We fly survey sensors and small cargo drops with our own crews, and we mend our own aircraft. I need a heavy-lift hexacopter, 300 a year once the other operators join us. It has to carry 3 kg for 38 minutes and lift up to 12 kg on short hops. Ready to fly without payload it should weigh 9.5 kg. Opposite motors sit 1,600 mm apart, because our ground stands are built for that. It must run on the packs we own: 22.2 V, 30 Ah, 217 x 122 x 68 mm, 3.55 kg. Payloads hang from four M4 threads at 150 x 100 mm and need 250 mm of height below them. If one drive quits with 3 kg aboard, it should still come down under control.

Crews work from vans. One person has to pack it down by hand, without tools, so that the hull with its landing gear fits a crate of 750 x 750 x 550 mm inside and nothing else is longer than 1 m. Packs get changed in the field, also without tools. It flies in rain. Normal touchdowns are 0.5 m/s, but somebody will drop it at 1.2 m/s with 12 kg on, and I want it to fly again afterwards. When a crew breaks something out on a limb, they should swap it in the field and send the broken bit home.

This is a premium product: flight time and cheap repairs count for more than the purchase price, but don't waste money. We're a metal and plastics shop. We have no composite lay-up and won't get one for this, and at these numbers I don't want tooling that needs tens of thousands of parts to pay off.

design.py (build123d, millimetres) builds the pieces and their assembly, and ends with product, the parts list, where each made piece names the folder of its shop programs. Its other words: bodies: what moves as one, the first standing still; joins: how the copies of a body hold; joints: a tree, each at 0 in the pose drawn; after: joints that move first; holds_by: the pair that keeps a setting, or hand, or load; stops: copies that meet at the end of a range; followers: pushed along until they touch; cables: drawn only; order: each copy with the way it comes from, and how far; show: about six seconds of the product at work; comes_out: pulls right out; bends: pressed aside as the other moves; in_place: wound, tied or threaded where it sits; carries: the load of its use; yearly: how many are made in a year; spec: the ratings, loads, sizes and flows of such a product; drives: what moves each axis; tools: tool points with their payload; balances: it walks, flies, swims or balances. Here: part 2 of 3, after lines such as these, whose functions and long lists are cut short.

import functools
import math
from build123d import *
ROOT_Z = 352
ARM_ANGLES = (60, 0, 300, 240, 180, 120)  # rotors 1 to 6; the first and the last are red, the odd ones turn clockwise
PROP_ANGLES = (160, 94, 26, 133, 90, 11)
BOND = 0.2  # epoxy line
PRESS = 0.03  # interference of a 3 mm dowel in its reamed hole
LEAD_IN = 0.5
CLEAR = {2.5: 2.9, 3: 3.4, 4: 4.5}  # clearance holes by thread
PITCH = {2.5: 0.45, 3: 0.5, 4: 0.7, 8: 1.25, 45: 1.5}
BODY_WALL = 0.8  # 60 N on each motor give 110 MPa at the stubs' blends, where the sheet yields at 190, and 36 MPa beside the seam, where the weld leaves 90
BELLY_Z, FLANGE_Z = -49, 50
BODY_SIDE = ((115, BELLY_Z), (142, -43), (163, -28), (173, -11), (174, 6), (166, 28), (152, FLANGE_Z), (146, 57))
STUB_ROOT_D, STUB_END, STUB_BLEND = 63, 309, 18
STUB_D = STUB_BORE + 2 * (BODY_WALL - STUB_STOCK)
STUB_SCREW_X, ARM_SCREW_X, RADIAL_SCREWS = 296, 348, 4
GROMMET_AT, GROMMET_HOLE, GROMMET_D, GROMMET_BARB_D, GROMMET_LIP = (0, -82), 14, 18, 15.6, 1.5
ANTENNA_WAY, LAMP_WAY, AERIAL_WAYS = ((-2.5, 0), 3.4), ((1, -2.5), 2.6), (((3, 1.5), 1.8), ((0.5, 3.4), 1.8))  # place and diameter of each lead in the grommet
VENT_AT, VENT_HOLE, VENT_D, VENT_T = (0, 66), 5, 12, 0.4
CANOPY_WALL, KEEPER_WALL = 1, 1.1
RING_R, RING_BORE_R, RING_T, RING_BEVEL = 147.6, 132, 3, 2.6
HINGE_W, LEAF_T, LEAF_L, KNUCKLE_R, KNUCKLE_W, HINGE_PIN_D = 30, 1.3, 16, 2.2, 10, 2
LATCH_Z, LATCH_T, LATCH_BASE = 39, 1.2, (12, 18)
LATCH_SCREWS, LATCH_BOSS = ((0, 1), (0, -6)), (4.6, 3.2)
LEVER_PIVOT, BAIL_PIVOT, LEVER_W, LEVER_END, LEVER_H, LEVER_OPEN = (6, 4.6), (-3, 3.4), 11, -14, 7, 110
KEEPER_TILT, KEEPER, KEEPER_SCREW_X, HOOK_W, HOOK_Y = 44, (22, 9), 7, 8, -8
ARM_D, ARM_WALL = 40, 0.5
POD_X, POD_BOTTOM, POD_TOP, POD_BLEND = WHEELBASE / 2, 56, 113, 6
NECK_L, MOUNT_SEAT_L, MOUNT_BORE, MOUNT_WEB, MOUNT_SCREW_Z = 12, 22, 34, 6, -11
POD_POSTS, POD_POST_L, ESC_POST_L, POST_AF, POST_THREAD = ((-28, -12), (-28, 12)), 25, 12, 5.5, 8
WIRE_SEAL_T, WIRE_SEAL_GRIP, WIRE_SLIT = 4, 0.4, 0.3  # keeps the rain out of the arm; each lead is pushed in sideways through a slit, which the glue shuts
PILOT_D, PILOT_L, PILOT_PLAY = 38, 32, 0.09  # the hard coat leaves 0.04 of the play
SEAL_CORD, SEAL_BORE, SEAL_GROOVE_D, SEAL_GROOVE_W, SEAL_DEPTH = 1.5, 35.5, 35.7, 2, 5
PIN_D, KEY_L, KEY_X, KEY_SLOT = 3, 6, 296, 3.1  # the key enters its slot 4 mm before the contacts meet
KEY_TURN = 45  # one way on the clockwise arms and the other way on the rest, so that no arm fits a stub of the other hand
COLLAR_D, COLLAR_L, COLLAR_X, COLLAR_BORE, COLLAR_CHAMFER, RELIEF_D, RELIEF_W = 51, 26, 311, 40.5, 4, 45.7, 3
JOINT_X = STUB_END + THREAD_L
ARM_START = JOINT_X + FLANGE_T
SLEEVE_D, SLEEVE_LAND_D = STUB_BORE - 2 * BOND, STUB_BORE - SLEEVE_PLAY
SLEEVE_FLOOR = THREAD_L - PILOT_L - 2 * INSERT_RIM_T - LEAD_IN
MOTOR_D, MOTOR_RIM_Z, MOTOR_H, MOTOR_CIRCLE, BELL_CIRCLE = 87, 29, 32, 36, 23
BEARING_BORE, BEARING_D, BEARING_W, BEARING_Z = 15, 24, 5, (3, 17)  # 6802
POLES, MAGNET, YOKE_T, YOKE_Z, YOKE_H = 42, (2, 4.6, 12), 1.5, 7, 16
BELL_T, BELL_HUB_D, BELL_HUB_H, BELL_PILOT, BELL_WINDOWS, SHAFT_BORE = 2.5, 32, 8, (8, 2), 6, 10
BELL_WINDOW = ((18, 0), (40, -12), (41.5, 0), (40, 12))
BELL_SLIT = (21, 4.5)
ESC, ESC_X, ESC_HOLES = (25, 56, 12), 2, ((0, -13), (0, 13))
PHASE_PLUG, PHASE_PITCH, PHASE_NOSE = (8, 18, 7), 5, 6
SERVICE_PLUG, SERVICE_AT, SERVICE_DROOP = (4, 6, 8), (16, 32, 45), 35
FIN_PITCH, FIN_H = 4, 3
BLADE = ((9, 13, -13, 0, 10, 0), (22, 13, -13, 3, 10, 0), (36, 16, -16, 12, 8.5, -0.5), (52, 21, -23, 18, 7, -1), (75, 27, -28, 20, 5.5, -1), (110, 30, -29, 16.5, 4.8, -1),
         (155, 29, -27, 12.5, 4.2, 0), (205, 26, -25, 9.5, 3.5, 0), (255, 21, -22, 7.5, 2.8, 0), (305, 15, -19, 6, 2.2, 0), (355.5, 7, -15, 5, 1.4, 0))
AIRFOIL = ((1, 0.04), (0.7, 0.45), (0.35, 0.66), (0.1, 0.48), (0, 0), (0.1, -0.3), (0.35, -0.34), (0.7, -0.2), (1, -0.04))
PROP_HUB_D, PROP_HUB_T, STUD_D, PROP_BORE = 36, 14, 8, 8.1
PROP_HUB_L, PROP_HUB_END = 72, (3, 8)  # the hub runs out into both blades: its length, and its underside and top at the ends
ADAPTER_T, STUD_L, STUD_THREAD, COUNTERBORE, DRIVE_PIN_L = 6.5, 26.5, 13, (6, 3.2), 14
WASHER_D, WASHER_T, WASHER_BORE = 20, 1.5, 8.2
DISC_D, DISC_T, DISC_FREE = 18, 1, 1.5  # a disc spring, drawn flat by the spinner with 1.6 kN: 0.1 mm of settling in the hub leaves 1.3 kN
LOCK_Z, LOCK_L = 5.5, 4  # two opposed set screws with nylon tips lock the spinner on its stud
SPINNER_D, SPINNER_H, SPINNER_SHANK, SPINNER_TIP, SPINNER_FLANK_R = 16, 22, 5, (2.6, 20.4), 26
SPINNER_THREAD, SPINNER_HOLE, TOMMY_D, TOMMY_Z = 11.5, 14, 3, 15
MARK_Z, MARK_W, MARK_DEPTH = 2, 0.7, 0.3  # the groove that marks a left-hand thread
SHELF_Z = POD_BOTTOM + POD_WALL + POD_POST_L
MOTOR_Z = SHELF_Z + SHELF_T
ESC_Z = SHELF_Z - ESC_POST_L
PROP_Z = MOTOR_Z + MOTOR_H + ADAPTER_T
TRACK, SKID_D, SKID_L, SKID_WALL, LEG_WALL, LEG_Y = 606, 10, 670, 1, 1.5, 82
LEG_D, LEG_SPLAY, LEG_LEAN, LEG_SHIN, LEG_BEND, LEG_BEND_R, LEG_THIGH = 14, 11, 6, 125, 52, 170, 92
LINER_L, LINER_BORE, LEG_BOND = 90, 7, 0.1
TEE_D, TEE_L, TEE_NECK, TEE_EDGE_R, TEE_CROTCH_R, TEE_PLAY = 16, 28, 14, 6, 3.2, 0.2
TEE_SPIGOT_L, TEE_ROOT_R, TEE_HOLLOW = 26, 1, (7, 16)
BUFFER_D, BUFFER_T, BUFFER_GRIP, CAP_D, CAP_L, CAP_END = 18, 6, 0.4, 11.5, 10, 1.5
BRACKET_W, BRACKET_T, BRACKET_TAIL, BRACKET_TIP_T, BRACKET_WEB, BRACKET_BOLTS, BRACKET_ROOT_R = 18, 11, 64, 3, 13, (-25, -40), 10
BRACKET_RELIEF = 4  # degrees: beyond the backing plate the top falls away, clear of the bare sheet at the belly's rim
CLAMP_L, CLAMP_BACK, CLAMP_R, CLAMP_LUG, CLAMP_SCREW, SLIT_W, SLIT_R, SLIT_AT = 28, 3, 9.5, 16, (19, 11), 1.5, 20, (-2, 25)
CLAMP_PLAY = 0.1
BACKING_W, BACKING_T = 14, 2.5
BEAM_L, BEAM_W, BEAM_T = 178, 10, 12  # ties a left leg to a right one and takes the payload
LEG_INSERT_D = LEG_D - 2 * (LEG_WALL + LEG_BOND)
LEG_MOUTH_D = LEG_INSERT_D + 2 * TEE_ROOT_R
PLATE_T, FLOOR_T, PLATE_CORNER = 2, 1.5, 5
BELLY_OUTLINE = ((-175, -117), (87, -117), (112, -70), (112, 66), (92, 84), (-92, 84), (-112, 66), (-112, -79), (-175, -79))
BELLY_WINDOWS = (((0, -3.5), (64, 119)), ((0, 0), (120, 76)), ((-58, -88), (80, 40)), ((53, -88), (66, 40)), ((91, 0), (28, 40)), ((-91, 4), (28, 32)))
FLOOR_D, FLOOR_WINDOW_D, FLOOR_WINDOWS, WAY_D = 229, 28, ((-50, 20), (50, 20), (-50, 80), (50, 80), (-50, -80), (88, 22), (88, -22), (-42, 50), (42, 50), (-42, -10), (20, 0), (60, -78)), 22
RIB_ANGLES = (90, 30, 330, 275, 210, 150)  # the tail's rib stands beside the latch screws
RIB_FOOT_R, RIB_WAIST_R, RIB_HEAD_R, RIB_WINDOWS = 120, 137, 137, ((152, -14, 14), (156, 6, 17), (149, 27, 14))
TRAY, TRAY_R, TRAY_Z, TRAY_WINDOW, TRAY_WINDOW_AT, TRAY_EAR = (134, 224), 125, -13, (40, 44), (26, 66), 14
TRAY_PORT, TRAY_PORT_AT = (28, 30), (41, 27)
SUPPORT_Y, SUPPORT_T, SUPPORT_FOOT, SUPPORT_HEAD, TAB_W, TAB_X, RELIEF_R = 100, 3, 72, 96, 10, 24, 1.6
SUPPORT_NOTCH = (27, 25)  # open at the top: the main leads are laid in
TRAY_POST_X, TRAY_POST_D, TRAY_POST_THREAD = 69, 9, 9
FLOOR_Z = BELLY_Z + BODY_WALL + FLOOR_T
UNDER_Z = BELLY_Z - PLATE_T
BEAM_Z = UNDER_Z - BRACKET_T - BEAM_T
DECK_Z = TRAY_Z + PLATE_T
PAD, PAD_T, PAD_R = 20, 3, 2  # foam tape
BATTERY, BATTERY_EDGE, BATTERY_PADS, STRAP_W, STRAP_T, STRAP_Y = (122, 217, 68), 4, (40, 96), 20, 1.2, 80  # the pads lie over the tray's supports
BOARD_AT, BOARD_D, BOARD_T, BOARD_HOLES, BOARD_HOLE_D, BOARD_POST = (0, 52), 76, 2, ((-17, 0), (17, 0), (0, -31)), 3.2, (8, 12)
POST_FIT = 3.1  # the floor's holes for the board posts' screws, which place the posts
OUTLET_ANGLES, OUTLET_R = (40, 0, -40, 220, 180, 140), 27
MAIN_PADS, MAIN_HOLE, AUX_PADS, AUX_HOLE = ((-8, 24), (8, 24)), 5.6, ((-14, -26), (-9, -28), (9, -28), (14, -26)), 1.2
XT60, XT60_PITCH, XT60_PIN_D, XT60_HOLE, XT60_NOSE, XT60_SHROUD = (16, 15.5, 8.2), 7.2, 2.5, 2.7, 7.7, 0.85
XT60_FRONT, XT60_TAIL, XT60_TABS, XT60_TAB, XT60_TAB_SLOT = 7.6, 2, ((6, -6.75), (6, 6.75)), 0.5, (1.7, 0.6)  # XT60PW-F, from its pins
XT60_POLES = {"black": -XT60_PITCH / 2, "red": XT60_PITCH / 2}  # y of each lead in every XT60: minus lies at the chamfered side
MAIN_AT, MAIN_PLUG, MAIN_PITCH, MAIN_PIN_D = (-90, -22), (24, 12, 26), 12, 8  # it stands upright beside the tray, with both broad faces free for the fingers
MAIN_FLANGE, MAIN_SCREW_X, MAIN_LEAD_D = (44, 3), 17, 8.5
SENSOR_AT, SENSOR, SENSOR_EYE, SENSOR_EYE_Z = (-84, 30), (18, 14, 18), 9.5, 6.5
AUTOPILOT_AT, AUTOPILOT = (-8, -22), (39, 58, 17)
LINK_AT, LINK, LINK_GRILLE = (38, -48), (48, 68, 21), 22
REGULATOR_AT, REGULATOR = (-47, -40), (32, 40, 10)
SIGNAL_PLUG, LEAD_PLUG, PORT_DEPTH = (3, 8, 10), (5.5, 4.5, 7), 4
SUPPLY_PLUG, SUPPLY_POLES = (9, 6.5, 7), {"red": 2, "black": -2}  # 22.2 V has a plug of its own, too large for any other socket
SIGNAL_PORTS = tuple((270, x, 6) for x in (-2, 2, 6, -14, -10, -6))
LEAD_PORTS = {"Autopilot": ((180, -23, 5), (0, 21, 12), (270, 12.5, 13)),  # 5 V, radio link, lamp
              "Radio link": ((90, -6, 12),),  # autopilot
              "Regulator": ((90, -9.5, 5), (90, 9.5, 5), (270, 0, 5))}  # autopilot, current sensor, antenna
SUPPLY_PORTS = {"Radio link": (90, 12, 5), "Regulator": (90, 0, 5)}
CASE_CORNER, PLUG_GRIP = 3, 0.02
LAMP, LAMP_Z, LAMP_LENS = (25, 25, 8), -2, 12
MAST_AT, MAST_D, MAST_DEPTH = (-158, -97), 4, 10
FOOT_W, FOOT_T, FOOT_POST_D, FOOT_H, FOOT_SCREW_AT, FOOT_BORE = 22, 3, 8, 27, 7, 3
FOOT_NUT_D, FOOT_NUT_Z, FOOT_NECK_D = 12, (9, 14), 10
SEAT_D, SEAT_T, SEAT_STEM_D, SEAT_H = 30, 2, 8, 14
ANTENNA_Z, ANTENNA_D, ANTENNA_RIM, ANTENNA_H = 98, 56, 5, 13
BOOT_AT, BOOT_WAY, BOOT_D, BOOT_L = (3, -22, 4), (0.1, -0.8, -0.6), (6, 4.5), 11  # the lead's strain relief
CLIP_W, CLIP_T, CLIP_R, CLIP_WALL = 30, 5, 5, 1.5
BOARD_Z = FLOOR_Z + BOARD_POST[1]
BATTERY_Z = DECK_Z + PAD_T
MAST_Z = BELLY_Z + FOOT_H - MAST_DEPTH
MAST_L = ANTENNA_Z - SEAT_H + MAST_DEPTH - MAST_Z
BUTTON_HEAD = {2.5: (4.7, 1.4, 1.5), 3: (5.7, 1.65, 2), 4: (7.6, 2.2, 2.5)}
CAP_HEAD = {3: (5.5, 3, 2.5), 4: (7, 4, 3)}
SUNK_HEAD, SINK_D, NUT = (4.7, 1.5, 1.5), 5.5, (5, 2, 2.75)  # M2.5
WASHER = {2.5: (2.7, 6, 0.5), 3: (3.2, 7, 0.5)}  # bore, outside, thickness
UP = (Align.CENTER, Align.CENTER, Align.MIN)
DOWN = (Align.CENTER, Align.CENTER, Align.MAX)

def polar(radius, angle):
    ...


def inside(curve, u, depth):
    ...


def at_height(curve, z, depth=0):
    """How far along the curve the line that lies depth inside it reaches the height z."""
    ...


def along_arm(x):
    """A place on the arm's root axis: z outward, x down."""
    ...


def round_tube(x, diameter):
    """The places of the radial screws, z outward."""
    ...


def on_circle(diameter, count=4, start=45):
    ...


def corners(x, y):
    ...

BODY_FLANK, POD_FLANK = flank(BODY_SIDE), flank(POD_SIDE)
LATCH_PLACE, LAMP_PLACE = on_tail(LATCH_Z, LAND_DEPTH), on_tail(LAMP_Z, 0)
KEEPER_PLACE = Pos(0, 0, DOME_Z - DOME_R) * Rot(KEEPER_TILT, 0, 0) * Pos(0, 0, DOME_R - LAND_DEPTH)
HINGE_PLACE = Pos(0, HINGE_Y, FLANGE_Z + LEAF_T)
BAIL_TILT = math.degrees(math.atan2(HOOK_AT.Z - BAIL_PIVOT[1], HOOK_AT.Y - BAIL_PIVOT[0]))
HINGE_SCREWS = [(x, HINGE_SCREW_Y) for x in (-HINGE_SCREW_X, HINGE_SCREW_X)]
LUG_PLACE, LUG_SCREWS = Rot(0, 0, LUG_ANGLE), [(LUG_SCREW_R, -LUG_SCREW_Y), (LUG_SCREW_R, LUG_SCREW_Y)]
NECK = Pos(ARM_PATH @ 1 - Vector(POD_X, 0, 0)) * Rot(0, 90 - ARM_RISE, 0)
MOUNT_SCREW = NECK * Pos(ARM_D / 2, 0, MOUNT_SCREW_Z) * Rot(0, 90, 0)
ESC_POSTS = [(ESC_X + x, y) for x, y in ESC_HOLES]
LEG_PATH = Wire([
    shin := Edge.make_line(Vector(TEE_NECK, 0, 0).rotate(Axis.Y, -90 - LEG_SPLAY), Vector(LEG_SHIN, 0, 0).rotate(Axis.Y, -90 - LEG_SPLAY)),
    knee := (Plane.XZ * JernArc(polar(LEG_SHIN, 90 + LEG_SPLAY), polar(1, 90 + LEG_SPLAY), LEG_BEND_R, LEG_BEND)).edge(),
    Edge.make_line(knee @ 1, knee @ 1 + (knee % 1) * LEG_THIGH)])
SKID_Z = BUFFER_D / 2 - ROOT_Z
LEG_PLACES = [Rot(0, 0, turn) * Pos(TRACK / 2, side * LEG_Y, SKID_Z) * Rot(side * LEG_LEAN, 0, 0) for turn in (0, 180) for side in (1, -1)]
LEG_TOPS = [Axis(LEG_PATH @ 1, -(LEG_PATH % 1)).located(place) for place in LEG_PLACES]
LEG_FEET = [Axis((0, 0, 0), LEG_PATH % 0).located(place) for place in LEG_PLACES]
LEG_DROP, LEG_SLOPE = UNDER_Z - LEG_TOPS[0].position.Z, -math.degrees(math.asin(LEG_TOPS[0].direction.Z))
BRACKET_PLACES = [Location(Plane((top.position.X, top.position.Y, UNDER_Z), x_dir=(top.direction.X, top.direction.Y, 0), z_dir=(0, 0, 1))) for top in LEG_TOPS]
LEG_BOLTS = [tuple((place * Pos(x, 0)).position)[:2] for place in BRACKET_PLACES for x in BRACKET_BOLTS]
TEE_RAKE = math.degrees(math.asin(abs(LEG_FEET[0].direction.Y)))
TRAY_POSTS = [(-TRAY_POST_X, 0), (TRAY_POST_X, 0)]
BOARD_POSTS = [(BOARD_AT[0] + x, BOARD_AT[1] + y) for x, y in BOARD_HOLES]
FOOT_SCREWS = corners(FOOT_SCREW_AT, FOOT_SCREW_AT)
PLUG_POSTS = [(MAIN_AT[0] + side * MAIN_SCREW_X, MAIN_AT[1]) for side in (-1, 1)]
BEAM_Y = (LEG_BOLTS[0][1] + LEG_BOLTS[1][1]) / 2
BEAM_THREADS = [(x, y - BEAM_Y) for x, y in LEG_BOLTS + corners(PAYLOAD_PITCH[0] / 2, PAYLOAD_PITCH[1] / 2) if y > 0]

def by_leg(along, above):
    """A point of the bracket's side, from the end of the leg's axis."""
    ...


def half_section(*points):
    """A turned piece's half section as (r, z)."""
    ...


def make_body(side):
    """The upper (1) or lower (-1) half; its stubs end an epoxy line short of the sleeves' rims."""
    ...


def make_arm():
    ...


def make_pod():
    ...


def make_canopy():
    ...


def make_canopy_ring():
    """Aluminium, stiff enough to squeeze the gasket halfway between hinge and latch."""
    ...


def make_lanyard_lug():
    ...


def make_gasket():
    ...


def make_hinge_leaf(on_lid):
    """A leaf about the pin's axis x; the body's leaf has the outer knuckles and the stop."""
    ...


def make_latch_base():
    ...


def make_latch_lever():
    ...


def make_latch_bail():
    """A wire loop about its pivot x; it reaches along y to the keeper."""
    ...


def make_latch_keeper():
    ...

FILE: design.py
def make_motor_bell():
    """The spoked bell with its hollow shaft and the retainer under the lower bearing."""
    rim, hub, shaft, under = MOTOR_D / 2, BELL_HUB_D / 2, BEARING_BORE / 2 - 0.02, MOTOR_H - BELL_HUB_H
    pilot, top, collar = BELL_PILOT[0] / 2 - 0.02, BEARING_Z[1] + BEARING_W, BEARING_BORE / 2 + 1.2
    with BuildPart() as bell:
        revolve(half_section((0, under), (SHAFT_BORE / 2, under), (SHAFT_BORE / 2, 1.5), (collar, 1.5), (collar, BEARING_Z[0]), (shaft, BEARING_Z[0]), (shaft, top), (collar, top), (collar, under),
                             (hub, under), (hub, MOTOR_H - BELL_T), (rim - YOKE_T, MOTOR_RIM_Z - BELL_T), (rim - YOKE_T, YOKE_Z + YOKE_H), (rim, YOKE_Z + YOKE_H), (rim, MOTOR_RIM_Z - 1),
                             (rim - 1, MOTOR_RIM_Z), (hub, MOTOR_H), (pilot, MOTOR_H), (pilot, MOTOR_H + BELL_PILOT[1]), (0, MOTOR_H + BELL_PILOT[1])), Axis.Z)
        with BuildSketch() as window:
            Polygon(*BELL_WINDOW, align=None)
            fillet(window.vertices(), BELL_T)
        with BuildSketch(Plane.XY.offset(under)):
            with PolarLocations(0, BELL_WINDOWS):
                add(window.sketch)
            with PolarLocations(rim - 3 - BELL_SLIT[0] / 2, BELL_WINDOWS, 180 / BELL_WINDOWS):
                SlotOverall(*BELL_SLIT)
        extrude(bell.pending_faces[1:], amount=BELL_HUB_H, mode=Mode.SUBTRACT)
        with Locations(*((x, y, MOTOR_H) for x, y in on_circle(BELL_CIRCLE))):
            Hole(3 / 2, BELL_HUB_H)
    return bell.part


ESC_PORT = Pos(-ESC[0] / 2, 0, -XT60[2] - LEAD_IN) * Rot(0, 0, 180)
PHASE_PORT = Pos(ESC[0] / 2, 0, -PHASE_PLUG[2] / 2 - 1)


def phase_outline(inset):
    """The keyed section of the motor's three-pole plug."""
    with BuildSketch(Plane.YZ) as outline:
        Rectangle(PHASE_PLUG[1] - 2 * inset, PHASE_PLUG[2] - 2 * inset)
        chamfer(outline.vertices().group_by(Axis.X)[0], PHASE_PLUG[2] / 3 - inset)
    return outline.sketch


def make_speed_controller():
    """z = 0 at the face that lies on its two standoffs; the fins hang down, the supply's port faces -x and the motor's +x."""
    supply, phases = ESC_PORT * xt60_outline(XT60_SHROUD), PHASE_PORT * phase_outline(XT60_SHROUD)
    with BuildPart() as controller:
        Box(*ESC, align=DOWN)
        fillet(controller.edges().filter_by(Axis.Z), CASE_CORNER)
        with Locations((0, 0, -ESC[2])):
            with GridLocations(0, FIN_PITCH, 1, int(ESC[1] / FIN_PITCH) - 1):
                Box(ESC[0], FIN_PITCH / 2, FIN_H, align=UP, mode=Mode.SUBTRACT)
        with Locations(*(Pos(x, y, -ESC[2]) * Rot(180, 0, 0) for x, y in ESC_HOLES)):
            CounterBoreHole(CLEAR[3] / 2, COUNTERBORE[0] / 2 + LEAD_IN, FIN_H, ESC[2])
        extrude(supply, amount=XT60_NOSE, dir=(1, 0, 0), mode=Mode.SUBTRACT)
        extrude(phases, amount=PHASE_NOSE, dir=(-1, 0, 0), mode=Mode.SUBTRACT)
    return controller.part


def make_phase_plug():
    """Its nose points to -x."""
    with BuildPart() as plug:
        extrude(phase_outline(0), amount=PHASE_PLUG[0])
        extrude(phase_outline(XT60_SHROUD - PLUG_GRIP), amount=-PHASE_NOSE)
    return plug.part


DRIVE_PINS = on_circle(BELL_CIRCLE, 2, 90)


def hand_mark(radius):
    return half_section((radius - MARK_DEPTH, MARK_Z), (radius + 1, MARK_Z), (radius + 1, MARK_Z + MARK_W), (radius - MARK_DEPTH, MARK_Z + MARK_W))


def make_prop_adapter(left):
    """The clockwise rotors have a left-hand thread, which a groove marks. The pins carry the torque, and the spinner is locked by its set screws."""
    stud, end, c = STUD_D / 2, ADAPTER_T + STUD_L, LEAD_IN
    with BuildPart() as adapter:
        revolve(half_section((0, BELL_PILOT[1] + c), (BELL_PILOT[0] / 2, BELL_PILOT[1] + c), (BELL_PILOT[0] / 2, 0), (BELL_HUB_D / 2, 0), (BELL_HUB_D / 2, ADAPTER_T - c), (BELL_HUB_D / 2 - c, ADAPTER_T),
                             (stud, ADAPTER_T), (stud, end - 2 * c), (stud - 2 * c, end), (0, end)), Axis.Z)
        with Locations(*((x, y, ADAPTER_T) for x, y in on_circle(BELL_CIRCLE))):
            CounterBoreHole(CLEAR[3] / 2, COUNTERBORE[0] / 2, COUNTERBORE[1], ADAPTER_T)
        with Locations(*((x, y, ADAPTER_T) for x, y in DRIVE_PINS)):
            Hole((PIN_D - PRESS) / 2, ADAPTER_T)
        if left:
            revolve(hand_mark(BELL_HUB_D / 2), Axis.Z, mode=Mode.SUBTRACT)
    return adapter.part


def make_propeller(hand):
    """hand: 1 lifts when it turns anticlockwise, -1 clockwise. z = 0 under the hub."""
    with BuildPart() as blade:
        for radius, lead, trail, pitch, thickness, height in BLADE:
            chord, slope = lead - trail, math.tan(math.radians(pitch))
            points = [(hand * (lead - chord * u), PROP_HUB_T / 2 + height - 1 + slope * chord * (0.5 - u) + thickness * v) for u, v in AIRFOIL]
            with BuildSketch(Plane.YZ.offset(radius)):
                with BuildLine():
                    Spline(*points)
                    Line(points[-1], points[0])
                make_face()
        loft()
    flat, end = PROP_HUB_D / 2, PROP_HUB_L / 2 + 1
    with BuildPart() as propeller:
        with BuildSketch():
            Ellipse(PROP_HUB_L / 2, PROP_HUB_D / 2)
        extrude(amount=PROP_HUB_T)
        with BuildSketch(Plane.XZ):
            Polygon((flat, 0), (end, PROP_HUB_END[0]), (end, PROP_HUB_END[1]), (flat, PROP_HUB_T), (-flat, PROP_HUB_T), (-end, PROP_HUB_END[1]), (-end, PROP_HUB_END[0]), (-flat, 0), align=None)
        extrude(amount=PROP_HUB_D, both=True, mode=Mode.INTERSECT)
        with PolarLocations(0, 2):
            add(blade.part)
        Hole(PROP_BORE / 2)
        with Locations(*DRIVE_PINS):
            Hole(PIN_D / 2 + 0.05, DRIVE_PIN_L - ADAPTER_T + 1)
    return propeller.part


def make_prop_washer():
    with BuildPart() as washer:
        Cylinder(WASHER_D / 2, WASHER_T, align=UP)
        Hole(WASHER_BORE / 2)
        chamfer(washer.faces().sort_by(Axis.Z)[-1].outer_wire().edges(), LEAD_IN)
    return washer.part


def make_disc_spring():
    with BuildPart() as spring:
        Cylinder(DISC_D / 2, DISC_T, align=UP)
        Hole(WASHER_BORE / 2)
    return spring.part


SPINNER_TIP_R = (SPINNER_TIP[0] ** 2 + (SPINNER_H - SPINNER_TIP[1]) ** 2) / (2 * (SPINNER_H - SPINNER_TIP[1]))


def make_spinner(left):
    core, shank = (STUD_D - PITCH[STUD_D]) / 2, (SPINNER_D / 2, SPINNER_SHANK)
    with BuildPart() as spinner:
        with BuildSketch(Plane.XZ):
            with BuildLine():
                Polyline((0, SPINNER_H), (0, SPINNER_HOLE + 0.6 * core), (core, SPINNER_HOLE), (core, SPINNER_THREAD), (STUD_D / 2, SPINNER_THREAD), (STUD_D / 2, 0), (SPINNER_D / 2, 0), shank)
                RadiusArc(shank, SPINNER_TIP, -SPINNER_FLANK_R)
                RadiusArc(SPINNER_TIP, (0, SPINNER_H), -SPINNER_TIP_R)
            make_face()
        revolve(axis=Axis.Z)
        with Locations((0, 0, TOMMY_Z)):
            Cylinder(TOMMY_D / 2, SPINNER_D, rotation=(90, 0, 0), mode=Mode.SUBTRACT)
        with Locations((0, 0, LOCK_Z)):
            Cylinder(3 / 2, 2 * SPINNER_D, rotation=(90, 0, 0), mode=Mode.SUBTRACT)
        if left:
            revolve(hand_mark(SPINNER_D / 2), Axis.Z, mode=Mode.SUBTRACT)
    return spinner.part


# ======== Landing gear

def make_leg():
    with BuildPart() as leg:
        with BuildSketch(Plane(LEG_PATH @ 0, z_dir=LEG_PATH % 0)):
            Circle(LEG_D / 2)
            Circle(LEG_D / 2 - LEG_WALL, mode=Mode.SUBTRACT)
        sweep(path=LEG_PATH)
        with Locations(Plane(LEG_PATH @ 0, z_dir=-(LEG_PATH % 0))):
            CounterSinkHole(LEG_INSERT_D / 2, LEG_MOUTH_D / 2, TEE_SPIGOT_L, 90)
    return leg.part


def make_leg_liner():
    with BuildPart() as liner:
        Cylinder(LEG_INSERT_D / 2, LINER_L, align=UP)
        chamfer(liner.edges().filter_by(GeomType.CIRCLE), LEAD_IN)
        Hole(LINER_BORE / 2)
    return liner.part


def make_skid():
    with BuildPart() as skid:
        Cylinder(SKID_D / 2, SKID_L)
        Hole(SKID_D / 2 - SKID_WALL)
    return skid.part


def tee_outline(neck, length=TEE_L, crotch=TEE_CROTCH_R):
    """The side of a tee: the branch rises along y to neck, and the barrel lies raked across it."""
    with BuildSketch() as outline:
        Rectangle(length, TEE_D, rotation=-TEE_RAKE)
        Rectangle(LEG_D, neck, align=(Align.CENTER, Align.MIN))
        fillet([outline.vertices().sort_by_distance((side * LEG_D / 2, TEE_D / 2))[0] for side in (-1, 1)], crotch)
    return outline.sketch


TEE_BARREL = Rot(0, TEE_RAKE, 0)


def make_tee():
    """The spigot stands along z; the skid runs along the x of TEE_BARREL."""
    side, spigot, top = Plane.XZ * tee_outline(TEE_NECK + 1, TEE_L + 2), LEG_INSERT_D / 2, TEE_NECK + TEE_SPIGOT_L
    with BuildPart() as tee:
        extrude(side, amount=LEG_D / 2, both=True)
        ends = tee.faces().sort_by(Axis.X)[0], tee.faces().sort_by(Axis.X)[-1], tee.faces().sort_by(Axis.Z)[-1]
        fillet([edge for face in tee.faces().filter_by(Axis.Y) for edge in face.edges() if not any(edge in end.edges() for end in ends)], TEE_EDGE_R)
        split(bisect_by=Plane.XY.offset(TEE_NECK), keep=Keep.BOTTOM)
        with Locations(TEE_BARREL):
            Box(TEE_L, 2 * TEE_D, 2 * top, mode=Mode.INTERSECT)
        Cylinder(spigot, top, align=UP)
        fillet(tee.edges(Select.NEW), TEE_ROOT_R)
        chamfer(tee.faces().sort_by(Axis.Z)[-1].edges(), LEAD_IN)
        with Locations((0, 0, top)):
            Hole(TEE_HOLLOW[0] / 2, TEE_HOLLOW[1])
        with Locations(TEE_BARREL):
            Cylinder((SKID_D + TEE_PLAY) / 2, TEE_L, rotation=(0, 90, 0), mode=Mode.SUBTRACT)
            Cylinder(3 / 2, TEE_D, align=DOWN, mode=Mode.SUBTRACT)
    return tee.part


def make_buffer():
    with BuildPart() as buffer:
        Cylinder(BUFFER_D / 2, BUFFER_T, align=UP)
        Hole((SKID_D - BUFFER_GRIP) / 2)
    return buffer.part


def make_skid_cap():
    """z = 0 at the skid's end."""
    with BuildPart() as cap:
        with Locations((0, 0, CAP_END)):
            Cylinder(CAP_D / 2, CAP_L, align=DOWN)
        fillet(cap.faces().sort_by(Axis.Z)[-1].edges(), CAP_END)
        Cylinder((SKID_D - BUFFER_GRIP) / 2, CAP_L, align=DOWN, mode=Mode.SUBTRACT)
    return cap.part


def bracket_side():
    ridge = (CLAMP_LUG * math.cos(math.radians(LEG_SLOPE)) - LEG_DROP) / math.sin(math.radians(LEG_SLOPE))
    root = (-BRACKET_WEB, -BRACKET_T)
    with BuildSketch() as side:
        Polygon((BRACKET_BOLTS[1] - BACKING_W / 2, 0), (-BRACKET_TAIL, BRACKET_TIP_T - BRACKET_T), (-BRACKET_TAIL, -BRACKET_T), root, by_leg(-CLAMP_BACK, -CLAMP_R), by_leg(CLAMP_L, -CLAMP_R),
                by_leg(CLAMP_L, CLAMP_LUG), by_leg(ridge, CLAMP_LUG), align=None)
        fillet(side.vertices().sort_by_distance(root)[0], BRACKET_ROOT_R)
        with Locations(Pos(BRACKET_BOLTS[0] + BACKING_W / 2, 0) * Rot(0, 0, -BRACKET_RELIEF)):
            Rectangle(BRACKET_TAIL, BRACKET_T, align=Align.MIN, mode=Mode.SUBTRACT)
    return side.sketch

CLAMP_BORE = Axis((0, 0, -LEG_DROP), Vector(1, 0, 0).rotate(Axis.Y, LEG_SLOPE))


def make_leg_bracket():
    """z = 0 at the belly plate, above the leg's end; the leg leaves toward +x."""
    with BuildPart() as bracket:
        extrude(Plane.XZ * bracket_side(), amount=BRACKET_W / 2, both=True)
        with Locations(Plane(CLAMP_BORE.position, z_dir=CLAMP_BORE.direction)):
            Cylinder((LEG_D + CLAMP_PLAY) / 2, CLAMP_L + 1, align=UP, mode=Mode.SUBTRACT)
        with BuildSketch(Plane.XZ):
            SlotCenterPoint(by_leg(CLAMP_L, SLIT_AT[1]), by_leg(*SLIT_AT), 2 * SLIT_R)
        extrude(amount=SLIT_W / 2, both=True, mode=Mode.SUBTRACT)
        with Locations(Plane.XZ * Pos(*by_leg(*CLAMP_SCREW))):
            Hole(4 / 2)
            Cylinder(CLEAR[4] / 2, BRACKET_W, align=UP, mode=Mode.SUBTRACT)
        with Locations(*((x, 0) for x in BRACKET_BOLTS)):
            Hole(CLEAR[4] / 2, BRACKET_T + 1)
    return bracket.part


def make_cross_beam():
    with BuildPart() as beam:
        Box(BEAM_L, BEAM_W, BEAM_T, align=UP)
        with Locations(*BEAM_THREADS):
            Hole(4 / 2)
    return beam.part


def make_backing_plate():
    with BuildPart() as plate:
        with BuildSketch():
            SlotCenterPoint((sum(BRACKET_BOLTS) / 2, 0), (BRACKET_BOLTS[0], 0), BACKING_W)
            with Locations(*((x, 0) for x in BRACKET_BOLTS)):
                Circle(CLEAR[4] / 2, mode=Mode.SUBTRACT)
        extrude(amount=BACKING_T)
    return plate.part


# ======== Plates

def bolt_pattern():
    """The holes that belly plate and floor share."""
    with BuildSketch() as holes:
        with Locations(*LEG_BOLTS, *TRAY_POSTS, *PLUG_POSTS):
            Circle(CLEAR[4] / 2)
        with Locations(GROMMET_AT):
            Circle(WAY_D / 2)
        with Locations(VENT_AT):
            Circle(VENT_D / 2 + 1)
    return holes.sketch


def tab_slots():
    with BuildSketch() as slots:
        with Locations(*corners(TAB_X, SUPPORT_Y)):
            SlotCenterToCenter(TAB_W, SUPPORT_T + BOND)
    return slots.sketch


def make_belly_plate():
    holes = bolt_pattern()
    with BuildPart() as plate:
        with BuildSketch() as outline:
            Polygon(*BELLY_OUTLINE, align=None)
            fillet(outline.vertices(), PLATE_CORNER)
            for centre, size in BELLY_WINDOWS:
                with Locations(centre):
                    RectangleRounded(*size, 2 * PLATE_CORNER, mode=Mode.SUBTRACT)
            with Locations(MAST_AT):
                with Locations(*FOOT_SCREWS):
                    Circle(CLEAR[2.5] / 2, mode=Mode.SUBTRACT)
            add(holes, mode=Mode.SUBTRACT)
        extrude(amount=PLATE_T)
    return plate.part


def make_floor():
    holes, slots = bolt_pattern(), tab_slots()
    with BuildPart() as floor:
        with BuildSketch():
            Circle(FLOOR_D / 2)
            with Locations(*FLOOR_WINDOWS):
                Circle(FLOOR_WINDOW_D / 2, mode=Mode.SUBTRACT)
            with Locations(*BOARD_POSTS):
                Circle(POST_FIT / 2, mode=Mode.SUBTRACT)
            add([holes, slots], mode=Mode.SUBTRACT)
        extrude(amount=FLOOR_T)
    return floor.part


def make_rib():
    """Flat, with x the body's radius and y its height."""
    depth = BODY_WALL + BOND
    first, last = (RIB_FOOT_R - BODY_SIDE[0][0]) / BODY_FLANK.length, at_height(BODY_FLANK, FLANGE_Z - depth - 2, depth)
    wall = [inside(BODY_FLANK, first + (last - first) * k / 10, depth) for k in range(11)]
    top = FLANGE_Z - BODY_WALL - BOND / 2
    foot, head = (RIB_FOOT_R, wall[0][1] + PLATE_CORNER), (RIB_HEAD_R, top)
    with BuildPart() as rib:
        with BuildSketch():
            with BuildLine():
                for k in range(0, 10, 2):
                    ThreePointArc(*wall[k:k + 3])
                Polyline(wall[-1], (wall[-1][0] - 2, top), head)
                ThreePointArc(head, (RIB_WAIST_R, 0), foot)
                Line(foot, wall[0])
            make_face()
            for r, z, d in RIB_WINDOWS:
                with Locations((r, z)):
                    Circle(d / 2, mode=Mode.SUBTRACT)
        extrude(amount=PLATE_T)
    return rib.part


def make_tray_support():
    """Flat, with y = 0 on the floor; tabs go into floor and tray."""
    high, foot, head = TRAY_Z - FLOOR_Z, SUPPORT_FOOT / 2, SUPPORT_HEAD / 2
    with BuildPart() as support:
        with BuildSketch() as outline:
            Polygon((-foot, 0), (foot, 0), (foot, high / 2), (head, high - PLATE_CORNER), (head, high), (-head, high), (-head, high - PLATE_CORNER), (-foot, high / 2), align=None)
            fillet(outline.vertices().filter_by_position(Axis.Y, high / 2 - 1, high / 2 + 1), PLATE_CORNER)
            with Locations((-TAB_X, high / 2), (TAB_X, high / 2)):
                Rectangle(TAB_W, high + 2 * (FLOOR_T - BOND))
            with Locations((0, high)):
                RectangleRounded(SUPPORT_NOTCH[0], 2 * SUPPORT_NOTCH[1], CASE_CORNER, mode=Mode.SUBTRACT)
            with Locations((0, high / 2)):
                for side in (-1, 1):
                    with Locations(*corners(TAB_X + side * (TAB_W / 2 + RELIEF_R), high / 2)):
                        Circle(RELIEF_R, mode=Mode.SUBTRACT)
        extrude(amount=SUPPORT_T)
    return support.part


def make_tray():
    slots = tab_slots()
    with BuildPart() as tray:
        with BuildSketch() as outline:
            Rectangle(*TRAY)
            Circle(TRAY_R, mode=Mode.INTERSECT)
            SlotCenterToCenter(2 * TRAY_POST_X, TRAY_EAR)
            fillet(outline.vertices().filter_by_position(Axis.Y, -TRAY_EAR, TRAY_EAR).filter_by_position(Axis.X, -TRAY[0] / 2, TRAY[0] / 2), PAD_R - BOND)
            with Locations(*corners(*TRAY_WINDOW_AT)):
                RectangleRounded(TRAY_WINDOW[0], TRAY_WINDOW[1] - STRAP_W / 2, PLATE_CORNER, mode=Mode.SUBTRACT)
            RectangleRounded(*TRAY_WINDOW, PLATE_CORNER, mode=Mode.SUBTRACT)
            with Locations(*corners(*TRAY_PORT_AT)):
                RectangleRounded(*TRAY_PORT, PLATE_CORNER, mode=Mode.SUBTRACT)
            with Locations(*corners((BATTERY[0] + STRAP_T) / 2, STRAP_Y)):
                SlotCenterToCenter(STRAP_W + 1, 4, rotation=90, mode=Mode.SUBTRACT)
            with Locations(*TRAY_POSTS):
                Circle(CLEAR[4] / 2, mode=Mode.SUBTRACT)
            add(slots, mode=Mode.SUBTRACT)
        extrude(amount=PLATE_T)
    return tray.part


# ======== Antenna mast

MAST_HOLE = MAST_D + BOND / 2


def make_mast():
    """Bonded in foot and clip, it rings at 50 to 58 Hz: above the rotors in any hover (47 Hz with 12 kg), and under their blades' passing (from 65 Hz)."""
    with BuildPart() as mast:
        Cylinder(MAST_D / 2, MAST_L, align=UP)
    return mast.part


def make_mast_foot():
    post, nut, neck, bore = FOOT_POST_D / 2, FOOT_NUT_D / 2, FOOT_NECK_D / 2, FOOT_BORE / 2
    with BuildPart() as foot:
        with BuildSketch():
            RectangleRounded(FOOT_W, FOOT_W, CASE_CORNER)
            Circle(bore, mode=Mode.SUBTRACT)
            with Locations(*FOOT_SCREWS):
                Circle(CLEAR[2.5] / 2, mode=Mode.SUBTRACT)
        extrude(amount=FOOT_T)
        revolve(half_section((bore, FOOT_T), (neck, FOOT_T), (neck, FOOT_NUT_Z[0]), (nut, FOOT_NUT_Z[0]), (nut, FOOT_NUT_Z[1]), (post, FOOT_H),
                             (MAST_HOLE / 2, FOOT_H), (MAST_HOLE / 2, FOOT_H - MAST_DEPTH), (bore, FOOT_H - MAST_DEPTH)), Axis.Z)
    return foot.part


def make_antenna_seat():
    """z = 0 under the antenna."""
    stem = SEAT_STEM_D / 2
    with BuildPart() as seat:
        revolve(half_section((0, 0), (0, MAST_DEPTH - SEAT_H), (MAST_HOLE / 2, MAST_DEPTH - SEAT_H), (MAST_HOLE / 2, -SEAT_H), (stem, -SEAT_H), (stem, -SEAT_H / 2),
                             (2 * stem, -SEAT_T), (SEAT_D / 2, -SEAT_T), (SEAT_D / 2, 0)), Axis.Z)
    return seat.part


CLIP_ROOT_R = BODY_FLANK.bounding_box().max.X + BOND / 4


def make_mast_clip():
    """A saddle that is bonded to the mast and to the body, over a rib; the body's axis lies toward -x."""
    reach = math.hypot(*MAST_AT)
    heel = math.sqrt(CLIP_ROOT_R**2 - (CLIP_W / 2) ** 2) - reach
    flare = polar(CLIP_R, 45)
    with BuildPart() as clip:
        with BuildSketch():
            with BuildLine():
                ThreePointArc((heel, CLIP_W / 2), (CLIP_ROOT_R - reach, 0), (heel, -CLIP_W / 2))
                Polyline((heel, -CLIP_W / 2), (heel + CLIP_WALL, -CLIP_W / 2), (flare[0], -flare[1]))
                ThreePointArc((flare[0], -flare[1]), (CLIP_R, 0), flare)
                Polyline(flare, (heel + CLIP_WALL, CLIP_W / 2), (heel, CLIP_W / 2))
            make_face()
            Circle((MAST_D + BOND) / 2, mode=Mode.SUBTRACT)
        extrude(amount=CLIP_T)
    return clip.part


BOOT = Location(Plane(BOOT_AT, z_dir=BOOT_WAY))


def make_antenna():
    rim = (ANTENNA_D / 2, ANTENNA_RIM)
    with BuildPart() as antenna:
        with BuildSketch(Plane.XZ):
            with BuildLine():
                Polyline((0, ANTENNA_H), (0, 0), (SEAT_D / 2 + 4, 0), (rim[0], rim[1] - 2), rim)
                TangentArc((0, ANTENNA_H), rim, tangent=(1, 0))
            make_face()
        revolve(axis=Axis.Z)
        with Locations(BOOT):
            Cone(BOOT_D[0] / 2, BOOT_D[1] / 2, BOOT_L, align=UP)
    return antenna.part


# ======== Electrics

def make_pad():
    with BuildPart() as pad:
        with BuildSketch():
            RectangleRounded(PAD, PAD, PAD_R)
        extrude(amount=PAD_T)
    return pad.part


def make_case(size):
    with BuildPart() as case:
        Box(*size, align=UP)
        fillet(case.edges().filter_by(Axis.Z), CASE_CORNER)
        chamfer(case.faces().sort_by(Axis.Z)[-1].edges(), LEAD_IN)
    return case.part


CASES = {"Autopilot": (AUTOPILOT_AT, AUTOPILOT), "Radio link": (LINK_AT, LINK), "Regulator": (REGULATOR_AT, REGULATOR)}


def port(size, facing, along, high):
    """A socket's place on the wall of a case: z outward, y up."""
    reach = size[facing // 90 % 2] / 2
    return Rot(0, 0, facing) * Location(Plane((reach, along, high), x_dir=(0, 1, 0), z_dir=(1, 0, 0)))


def plug_nose(plug, grip=0.0):
    """The keyed nose of a small plug, from z = 0 inward."""
    with BuildPart() as nose:
        Box(plug[0] - 1, plug[1] - 1 + 2 * grip, PORT_DEPTH, align=DOWN)
        chamfer(nose.edges().filter_by(Axis.Z).group_by(Axis.Y)[-1], LEAD_IN)
    return nose.part


def make_small_plug(plug):
    nose = plug_nose(plug, PLUG_GRIP)
    with BuildPart() as part:
        Box(*plug, align=UP)
        add(nose)
    return part.part


def make_unit(name, signals=()):
    """A case with its sockets."""
    size = CASES[name][1]
    kinds = (LEAD_PLUG, LEAD_PORTS[name]), (SIGNAL_PLUG, signals), (SUPPLY_PLUG, [at for unit, at in SUPPLY_PORTS.items() if unit == name])
    case, sockets = make_case(size), [port(size, *at) * plug_nose(plug) for plug, ports in kinds for at in ports]
    with BuildPart() as unit:
        add(case)
        add(sockets, mode=Mode.SUBTRACT)
    return unit.part


def make_current_sensor():
    case = make_case(SENSOR)
    with BuildPart() as sensor:
        add(case)
        with Locations(Plane.XZ * Pos(0, SENSOR_EYE_Z)):
            Hole(SENSOR_EYE / 2)
    return sensor.part


def make_radio_link():
    case = make_unit("Radio link")
    with BuildPart() as link:
        add(case)
        with BuildSketch(Plane.XY.offset(LINK[2])):
            with Locations((0, LINK[1] / 4)):
                with GridLocations(3, 0, 7, 1):
                    Rectangle(1.5, LINK_GRILLE)
                Circle(LINK_GRILLE / 2, mode=Mode.INTERSECT)
        extrude(amount=-2, mode=Mode.SUBTRACT)
    return link.part


def make_lamp():
    case = make_case(LAMP)
    with BuildPart() as lamp:
        add(case)
        with Locations((0, 0, LAMP[2])):
            Cone(LAMP_LENS / 2, LAMP_LENS / 3, 1.5, align=UP)
    return lamp.part


def make_battery():
    with BuildPart() as battery:
        Box(*BATTERY, align=UP)
        fillet(battery.edges(), BATTERY_EDGE)
    return battery.part


def make_strap():
    """A loop round battery and tray; z = 0 under the tray."""
    high = BATTERY_Z + BATTERY[2] - TRAY_Z
    with BuildPart() as strap:
        with BuildSketch(Plane.XZ):
            with Locations((0, high / 2)):
                RectangleRounded(BATTERY[0] + 2 * STRAP_T, high + 2 * STRAP_T, 2 * STRAP_T)
                RectangleRounded(BATTERY[0], high, STRAP_T, mode=Mode.SUBTRACT)
        extrude(amount=STRAP_W / 2, both=True)
    return strap.part


OUTLETS = [Rot(0, 0, angle) * Pos(OUTLET_R, 0) for angle in OUTLET_ANGLES]
OUTLET_PINS = [(0, XT60_POLES["black"]), (0, XT60_POLES["red"])]


def make_board():
    with BuildPart() as board:
        with BuildSketch():
            Circle(BOARD_D / 2)
            with Locations(*BOARD_HOLES):
                Circle(BOARD_HOLE_D / 2, mode=Mode.SUBTRACT)
            with Locations(*OUTLETS):
                with Locations(*OUTLET_PINS):
                    Circle(XT60_HOLE / 2, mode=Mode.SUBTRACT)
                with Locations(*XT60_TABS):
                    SlotOverall(*XT60_TAB_SLOT, mode=Mode.SUBTRACT)
            with Locations(*MAIN_PADS):
                Circle(MAIN_HOLE / 2, mode=Mode.SUBTRACT)
        extrude(amount=BOARD_T)
    return board.part


def xt60_outline(inset):
    """The keyed section of an XT60, standing on z = 0."""
    with BuildSketch(Plane.YZ) as outline:
        with Locations((0, XT60[2] / 2)):
            Rectangle(XT60[1] - 2 * inset, XT60[2] - 2 * inset)
        chamfer(outline.vertices().group_by(Axis.X)[0], XT60[2] / 3 - inset)
    return outline.sketch


def make_outlet():
    """The board's live half of an XT60, with the sockets; its pins stand at the origin and its nose faces +x."""
    with BuildPart() as outlet:
        extrude(Pos(-XT60_TAIL, 0) * xt60_outline(0), amount=XT60_TAIL + XT60_FRONT)
        extrude(Pos(XT60_FRONT, 0) * xt60_outline(XT60_SHROUD - PLUG_GRIP), amount=XT60_NOSE)
        with Locations(*((x, y, XT60[2] / 2) for x, y in XT60_TABS)):
            Cylinder(XT60_TAB / 2, XT60[2] / 2 + BOARD_T + 1, align=DOWN)
        with Locations(*OUTLET_PINS):
            Cylinder(XT60_PIN_D / 2, BOARD_T + 1, align=DOWN)
    return outlet.part


def make_loom_plug():
    """The shrouded half, with its mouth at x = 0."""
    with BuildPart() as plug:
        extrude(xt60_outline(0), amount=XT60[0])
        extrude(xt60_outline(XT60_SHROUD), amount=XT60_NOSE, mode=Mode.SUBTRACT)
    return plug.part


def make_controller_plug():
    """The live half, with its nose toward -x."""
    with BuildPart() as plug:
        extrude(xt60_outline(0), amount=XT60[0] - XT60_NOSE)
        extrude(xt60_outline(XT60_SHROUD - PLUG_GRIP), amount=-XT60_NOSE)
    return plug.part


def make_main_connector(fixed):
    """Half of the anti-spark plug; z = 0 under the fixed half, which has the flange and the pins."""
    wide, thick, high = MAIN_PLUG
    with BuildPart() as half:
        with BuildSketch(Plane.XY.offset(0 if fixed else high)):
            RectangleRounded(wide, thick, CASE_CORNER)
        extrude(amount=high)
        with Locations((-MAIN_PITCH / 2, 0, high), (MAIN_PITCH / 2, 0, high)):
            Cylinder(MAIN_PIN_D / 2 + fixed * PLUG_GRIP, high / 2, align=UP, mode=Mode.ADD if fixed else Mode.SUBTRACT)
        if fixed:
            with BuildSketch():
                RectangleRounded(MAIN_FLANGE[0], thick, CASE_CORNER)
                with Locations((-MAIN_SCREW_X, 0), (MAIN_SCREW_X, 0)):
                    Circle(CLEAR[4] / 2, mode=Mode.SUBTRACT)
            extrude(amount=MAIN_FLANGE[1])
    return half.part


def make_grommet():
    """z = 0 on the belly's outer skin."""
    neck, lip, top = GROMMET_HOLE / 2, GROMMET_D / 2, BODY_WALL + GROMMET_LIP
    with BuildPart() as grommet:
        revolve(half_section((0, -GROMMET_LIP), (lip, -GROMMET_LIP), (lip, 0), (neck, 0), (neck, BODY_WALL), (GROMMET_BARB_D / 2, BODY_WALL), (neck, top), (0, top)), Axis.Z)
        for point, d in (ANTENNA_WAY, LAMP_WAY, *AERIAL_WAYS):
            with Locations(point):
                Hole(d / 2)
    return grommet.part


# ======== Standard parts

def make_screw(d, length, head):
    """A button or cap screw; z = 0 under its head."""
    across, high, key = head[d]
    with BuildPart() as screw:
        if head is CAP_HEAD:
            Cylinder(across / 2, high, align=UP)
        else:
            with BuildSketch(Plane.XZ):
                with BuildLine():
                    Polyline((0.6 * key, high), (0, high), (0, 0), (across / 2, 0), (across / 2, 0.15 * high))
                    RadiusArc((across / 2, 0.15 * high), (0.6 * key, high), -0.6 * across)
                make_face()
            revolve(axis=Axis.Z)
        Cylinder(d / 2, length, align=DOWN)
        with BuildSketch(Plane.XY.offset(high)):
            RegularPolygon(key / 2, 6, major_radius=False)
        extrude(amount=-0.6 * high, mode=Mode.SUBTRACT)
    return screw.part


def make_sunk_screw(length):
    across, high, key = SUNK_HEAD
    with BuildPart() as screw:
        revolve(half_section((0, 0), (across / 2, 0), (across / 2, (across - SINK_D) / 2), (2.5 / 2, -high), (2.5 / 2, -length), (0, -length)), Axis.Z)
        with BuildSketch():
            RegularPolygon(key / 2, 6, major_radius=False)
        extrude(amount=-0.7 * high, mode=Mode.SUBTRACT)
    return screw.part


def make_set_screw(length):
    with BuildPart() as screw:
        Cylinder(3 / 2, length, align=DOWN)
        with BuildSketch():
            RegularPolygon(1.5 / 2, 6, major_radius=False)
        extrude(amount=-1.5, mode=Mode.SUBTRACT)
    return screw.part


def make_lock_nut():
    with BuildPart() as nut:
        with BuildSketch():
            RegularPolygon(NUT[0] / 2, 6, major_radius=False)
        extrude(amount=NUT[1])
        Cone(NUT[0] / 2, NUT[0] / 2 - LEAD_IN, NUT[2], align=UP)
        Hole(2.5 / 2)
    return nut.part


def make_washer(d):
    bore, outside, thickness = WASHER[d]
    with BuildPart() as washer:
        Cylinder(outside / 2, thickness, align=UP)
        Hole(bore / 2)
    return washer.part


def make_pin(d, length):
    with BuildPart() as pin:
        Cylinder(d / 2, length, align=UP)
        chamfer(pin.edges().filter_by(GeomType.CIRCLE), min(d, length) / 10)
    return pin.part


# ======== Where the copies lie

HUB = Pos(0, 0, ROOT_Z)
FLIP = Rot(180, 0, 0)
ARMS = [HUB * Rot(0, 0, angle) for angle in ARM_ANGLES]
PODS = [arm * Pos(POD_X, 0) for arm in ARMS]
KEYS = [Rot(0, 0, KEY_TURN * (-1) ** (k + 1)) for k in range(len(ARMS))]
CONTROLLERS = [pod * Pos(ESC_X, 0, ESC_Z) for pod in PODS]
MOTORS = [pod * Pos(0, 0, MOTOR_Z) for pod in PODS]
ROTORS = [motor * Rot(0, 0, blade - angle) for motor, blade, angle in zip(MOTORS, PROP_ANGLES, ARM_ANGLES)]
HUBS = [rotor * Pos(0, 0, PROP_Z - MOTOR_Z) for rotor in ROTORS]
NUTS = [hub * Pos(0, 0, PROP_HUB_T + WASHER_T + DISC_T) for hub in HUBS]
BOARD = HUB * Pos(*BOARD_AT, BOARD_Z)
LATCH, HINGE = HUB * LATCH_PLACE, HUB * HINGE_PLACE
MAST_TURN = Rot(0, 0, math.degrees(math.atan2(MAST_AT[1], MAST_AT[0])))
TEES = [HUB * Location(Plane(foot.position, x_dir=(0, -foot.direction.Y, 0), z_dir=(foot.direction.X, 0, foot.direction.Z))) for foot in LEG_FEET]
CASE_Z = FLOOR_Z + PAD_T
UNITS = {name: HUB * Pos(*at, CASE_Z) for name, (at, _) in CASES.items()}
SOCKETS = {name: [UNITS[name] * port(CASES[name][1], *at) for at in ports] for name, ports in LEAD_PORTS.items()}
CASE_PADS = [(x, y + side * size[1] / 4) for (x, y), size in ((AUTOPILOT_AT, AUTOPILOT), ((LINK_AT[0] - 8, LINK_AT[1]), LINK)) for side in (-1, 1)] + [REGULATOR_AT, SENSOR_AT]


def spread(places, points, z, turn=Location()):
    return [place * Pos(x, y, z) * turn for place in places for x, y in points]


def keyed(x):
    """The places at x on the six arms' axes, each turned to its key."""
    return [arm * along_arm(x) * key for arm, key in zip(ARMS, KEYS)]


AT = {
    "Body": [HUB],
    "Body top": [HUB],
    "Canopy": [HUB],
    "Canopy ring": [HUB * Pos(0, 0, FLANGE_Z + 2 * LEAF_T)],
    "Gasket": [HUB * Pos(0, 0, FLANGE_Z)],
    "Body leaf": [HINGE],
    "Lid leaf": [HINGE],
    "Hinge pin": [HINGE * along_arm(-HINGE_W / 2)],
    "Hinge screw": spread([HUB], HINGE_SCREWS, FLANGE_Z + LEAF_T),
    "Hinge washer": spread([HUB], HINGE_SCREWS, FLANGE_Z - BODY_WALL, FLIP),
    "Hinge nut": spread([HUB], HINGE_SCREWS, FLANGE_Z - BODY_WALL - WASHER[2.5][2], FLIP),
    "Lid screw": spread([HUB], HINGE_SCREWS, FLANGE_Z + LEAF_T, FLIP),
    "Lanyard lug": [HUB * LUG_PLACE * Pos(0, 0, FLANGE_Z + 2 * LEAF_T + RING_T)],
    "Lug screw": spread([HUB * LUG_PLACE], LUG_SCREWS, FLANGE_Z + 2 * LEAF_T, FLIP),
    "Latch base": [LATCH],
    "Latch lever": [LATCH],
    "Latch bail": [LATCH * Pos(0, *BAIL_PIVOT) * Rot(BAIL_TILT, 0, 0)],
    "Latch screw": spread([LATCH], LATCH_SCREWS, -BODY_WALL, FLIP),
    "Latch keeper": [HUB * KEEPER_PLACE],
    "Keeper screw": spread([HUB * KEEPER_PLACE], [(-KEEPER_SCREW_X, 0), (KEEPER_SCREW_X, 0)], LATCH_T),
    "Keeper nut": spread([HUB * KEEPER_PLACE], [(-KEEPER_SCREW_X, 0), (KEEPER_SCREW_X, 0)], -KEEPER_WALL, FLIP),
    "Sleeve": keyed(STUB_END),
    "Key pin": [place * along_arm(SLEEVE_D / 2 - BOND - KEY_L) for place in keyed(KEY_X)],
    "Arm socket": keyed(STUB_END + SLEEVE_FLOOR),
    "Stub screw": [arm * place for arm in ARMS for place in round_tube(STUB_SCREW_X, STUB_D)],
    "Red arm": ARMS[::5],
    "White arm": ARMS[1:5],
    "Collar": [arm * along_arm(COLLAR_X) for arm in ARMS],
    "Drag ring": [arm * along_arm(ARM_START - RELIEF_W / 2) for arm in ARMS],
    "Spigot": keyed(JOINT_X),
    "Spigot seal": [arm * along_arm(JOINT_X - SEAL_DEPTH) for arm in ARMS],
    "Arm plug": keyed(JOINT_X - PILOT_L),
    "Arm screw": [arm * place for arm in ARMS for place in round_tube(ARM_SCREW_X, ARM_D)],
    "Red pod": PODS[::5],
    "White pod": PODS[1:5],
    "Motor mount": PODS,
    "Mount screw": [pod * MOUNT_SCREW for pod in PODS],
    "Wire seal": [pod * NECK * Pos(0, 0, NECK_L - MOUNT_WEB - WIRE_SEAL_T) for pod in PODS],
    "Pod post": spread(PODS, POD_POSTS, SHELF_Z),
    "Post screw": spread(PODS, POD_POSTS, MOTOR_Z),
    "Pod washer": spread(PODS, POD_POSTS, POD_BOTTOM, FLIP),
    "Pod screw": spread(PODS, POD_POSTS, POD_BOTTOM - WASHER[3][2], FLIP),
    "Motor screw": spread(PODS, on_circle(MOTOR_CIRCLE), SHELF_Z, FLIP),
    "Motor base": MOTORS,
    "Motor core": MOTORS,
    "Motor winding": MOTORS,
    "Motor bearing": [motor * Pos(0, 0, z) for motor in MOTORS for z in BEARING_Z],
    "Motor bell": ROTORS,
    "Motor magnets": ROTORS,
    "Controller post": spread(PODS, ESC_POSTS, SHELF_Z),
    "Speed controller": CONTROLLERS,
    "Controller screw": spread(CONTROLLERS, ESC_HOLES, FIN_H - ESC[2], FLIP),
    "Controller plug": [controller * ESC_PORT for controller in CONTROLLERS],
    "Phase plug": [controller * PHASE_PORT for controller in CONTROLLERS],
    "Service plug": [PODS[3] * Pos(SERVICE_AT) * Rot(0, 90 + SERVICE_DROOP, 0)],
    "Left-hand adapter": spread(ROTORS[::2], [(0, 0)], MOTOR_H),
    "Right-hand adapter": spread(ROTORS[1::2], [(0, 0)], MOTOR_H),
    "Adapter screw": spread(ROTORS, on_circle(BELL_CIRCLE), MOTOR_H + ADAPTER_T - COUNTERBORE[1]),
    "Drive pin": spread(HUBS, DRIVE_PINS, -ADAPTER_T),
    "Clockwise propeller": HUBS[::2],
    "Anticlockwise propeller": HUBS[1::2],
    "Prop washer": spread(HUBS, [(0, 0)], PROP_HUB_T),
    "Disc spring": spread(HUBS, [(0, 0)], PROP_HUB_T + WASHER_T),
    "Left-hand spinner": NUTS[::2],
    "Right-hand spinner": NUTS[1::2],
    "Spinner screw": [nut * Pos(0, 0, LOCK_Z) * Rot(side * 90, 0, 0) * Pos(0, 0, STUD_D / 2 + LOCK_L) for nut in NUTS for side in (1, -1)],
    "Floor": [HUB * Pos(0, 0, FLOOR_Z - FLOOR_T)],
    "Rib": [HUB * Rot(0, 0, angle) * Rot(90, 0, 0) * Pos(0, 0, -PLATE_T / 2) for angle in RIB_ANGLES],
    "Belly plate": [HUB * Pos(0, 0, UNDER_Z)],

    "Leg bracket": [HUB * place for place in BRACKET_PLACES],
    "Cross beam": [HUB * Rot(0, 0, turn) * Pos(0, BEAM_Y, BEAM_Z) for turn in (0, 180)],
    "Backing plate": [HUB * place * Pos(0, 0, FLOOR_Z - UNDER_Z) for place in BRACKET_PLACES],
    "Leg bolt": spread([HUB], LEG_BOLTS, FLOOR_Z + BACKING_T),
    "Clamp screw": [HUB * place * Location(Plane.XZ) * Pos(*by_leg(*CLAMP_SCREW), BRACKET_W / 2) for place in BRACKET_PLACES],
    "Leg": [HUB * place for place in LEG_PLACES],
    "Leg liner": [HUB * Location(Plane(top.position, z_dir=top.direction)) for top in LEG_TOPS],
    "Tee": [tee * TEE_BARREL.inverse() for tee in TEES],
    "Tee screw": [tee * FLIP * Pos(0, 0, SKID_D / 2 + 3) for tee in TEES],
    "Skid": [HUB * Pos(side * TRACK / 2, 0, SKID_Z) * Rot(90, 0, 0) for side in (1, -1)],
    "Buffer": [tee * along_arm(TEE_L / 2) for tee in TEES],
    "Skid cap": [tee * along_arm(SKID_L / 2 - LEG_Y) for tee in TEES],
    "Tray support": [HUB * Pos(0, y + SUPPORT_T / 2, FLOOR_Z) * Rot(90, 0, 0) for y in (SUPPORT_Y, -SUPPORT_Y)],
    "Tray post": spread([HUB], TRAY_POSTS + PLUG_POSTS, FLOOR_Z),
    "Belly screw": spread([HUB], TRAY_POSTS + PLUG_POSTS, UNDER_Z, FLIP),
    "Tray": [HUB * Pos(0, 0, TRAY_Z)],
    "Tray screw": spread([HUB], TRAY_POSTS, DECK_Z),
    "Battery pad": spread([HUB], corners(*BATTERY_PADS), DECK_Z),
    "Battery": [HUB * Pos(0, 0, BATTERY_Z)],
    "Strap": spread([HUB], [(0, -STRAP_Y), (0, STRAP_Y)], TRAY_Z),
    "Main socket": [HUB * Pos(*MAIN_AT, TRAY_Z)],
    "Main plug": [HUB * Pos(*MAIN_AT, TRAY_Z)],
    "Plug screw": spread([HUB], PLUG_POSTS, TRAY_Z + MAIN_FLANGE[1]),
    "Current sensor": [HUB * Pos(*SENSOR_AT, CASE_Z)],
    "Board post": spread([BOARD], BOARD_HOLES, -BOARD_POST[1]),
    "Floor washer": spread([HUB], BOARD_POSTS, BELLY_Z, FLIP),
    "Floor screw": spread([HUB], BOARD_POSTS, BELLY_Z - WASHER[3][2], FLIP),
    "Distribution board": [BOARD],
    "Board screw": spread([BOARD], BOARD_HOLES, BOARD_T),
    "Outlet": [BOARD * Pos(0, 0, BOARD_T) * place for place in OUTLETS],
    "Loom plug": [BOARD * Pos(0, 0, BOARD_T) * place * Pos(XT60_FRONT, 0) for place in OUTLETS],
    "Case pad": spread([HUB], CASE_PADS, FLOOR_Z),
    **{name: [place] for name, place in UNITS.items()},
    "Signal plug": [UNITS["Autopilot"] * port(AUTOPILOT, *at) for at in SIGNAL_PORTS],
    "Lead plug": [place for places in SOCKETS.values() for place in places],
    "Supply plug": [UNITS[name] * port(CASES[name][1], *at) for name, at in SUPPLY_PORTS.items()],
    "Grommet": [HUB * Pos(*GROMMET_AT, BELLY_Z)],
    "Vent": [HUB * Pos(*VENT_AT, BELLY_Z) * FLIP],
    "Lamp pad": [HUB * LAMP_PLACE * Pos(0, 0, -PAD_T / 3)],
    "Lamp": [HUB * LAMP_PLACE * Pos(0, 0, 2 * PAD_T / 3)],
    "Mast foot": [HUB * Pos(*MAST_AT, BELLY_Z)],
    "Foot screw": spread([HUB * Pos(*MAST_AT)], FOOT_SCREWS, BELLY_Z + FOOT_T),
    "Foot nut": spread([HUB * Pos(*MAST_AT)], FOOT_SCREWS, UNDER_Z, FLIP),
    "Mast clip": [HUB * Pos(*MAST_AT, -CLIP_T / 2) * MAST_TURN],
    "Mast": [HUB * Pos(*MAST_AT, MAST_Z)],
    "Antenna seat": [HUB * Pos(*MAST_AT, ANTENNA_Z)],
    "Antenna": [HUB * Pos(*MAST_AT, ANTENNA_Z)],
}


def placed(name, piece):
    return [place * piece for place in AT[name]]


if __name__ == "__main__":
    arm, pod, pad = make_arm(), make_pod(), make_pad()
    assembly = Compound(children=[
        *placed("Body", make_body(-1)),  # Body
        *placed("Body top", make_body(1)),  # Body top
        *placed("Canopy", make_canopy()),  # Canopy
        *placed("Canopy ring", make_canopy_ring()),  # Canopy ring
        *placed("Gasket", make_gasket()),  # Gasket
        *placed("Body leaf", make_hinge_leaf(False)),  # Body leaf
        *placed("Lid leaf", make_hinge_leaf(True)),  # Lid leaf
        *placed("Hinge pin", make_pin(HINGE_PIN_D, HINGE_W)),  # Hinge pin
        *placed("Hinge screw", make_sunk_screw(6)),  # Hinge screw
        *placed("Hinge washer", make_washer(2.5)),  # Hinge washer
        *placed("Hinge nut", make_lock_nut()),  # Hinge nut
        *placed("Lid screw", make_sunk_screw(4)),  # Lid screw
        *placed("Lanyard lug", make_lanyard_lug()),  # Lanyard lug
        *placed("Lug screw", make_sunk_screw(5)),  # Lug screw
        *placed("Latch base", make_latch_base()),  # Latch base
        *placed("Latch lever", make_latch_lever()),  # Latch lever
        *placed("Latch bail", make_latch_bail()),  # Latch bail
        *placed("Latch screw", make_screw(2.5, 4, BUTTON_HEAD)),  # Latch screw
        *placed("Latch keeper", make_latch_keeper()),  # Latch keeper
        *placed("Keeper screw", make_sunk_screw(6)),  # Keeper screw
        *placed("Keeper nut", make_lock_nut()),  # Keeper nut
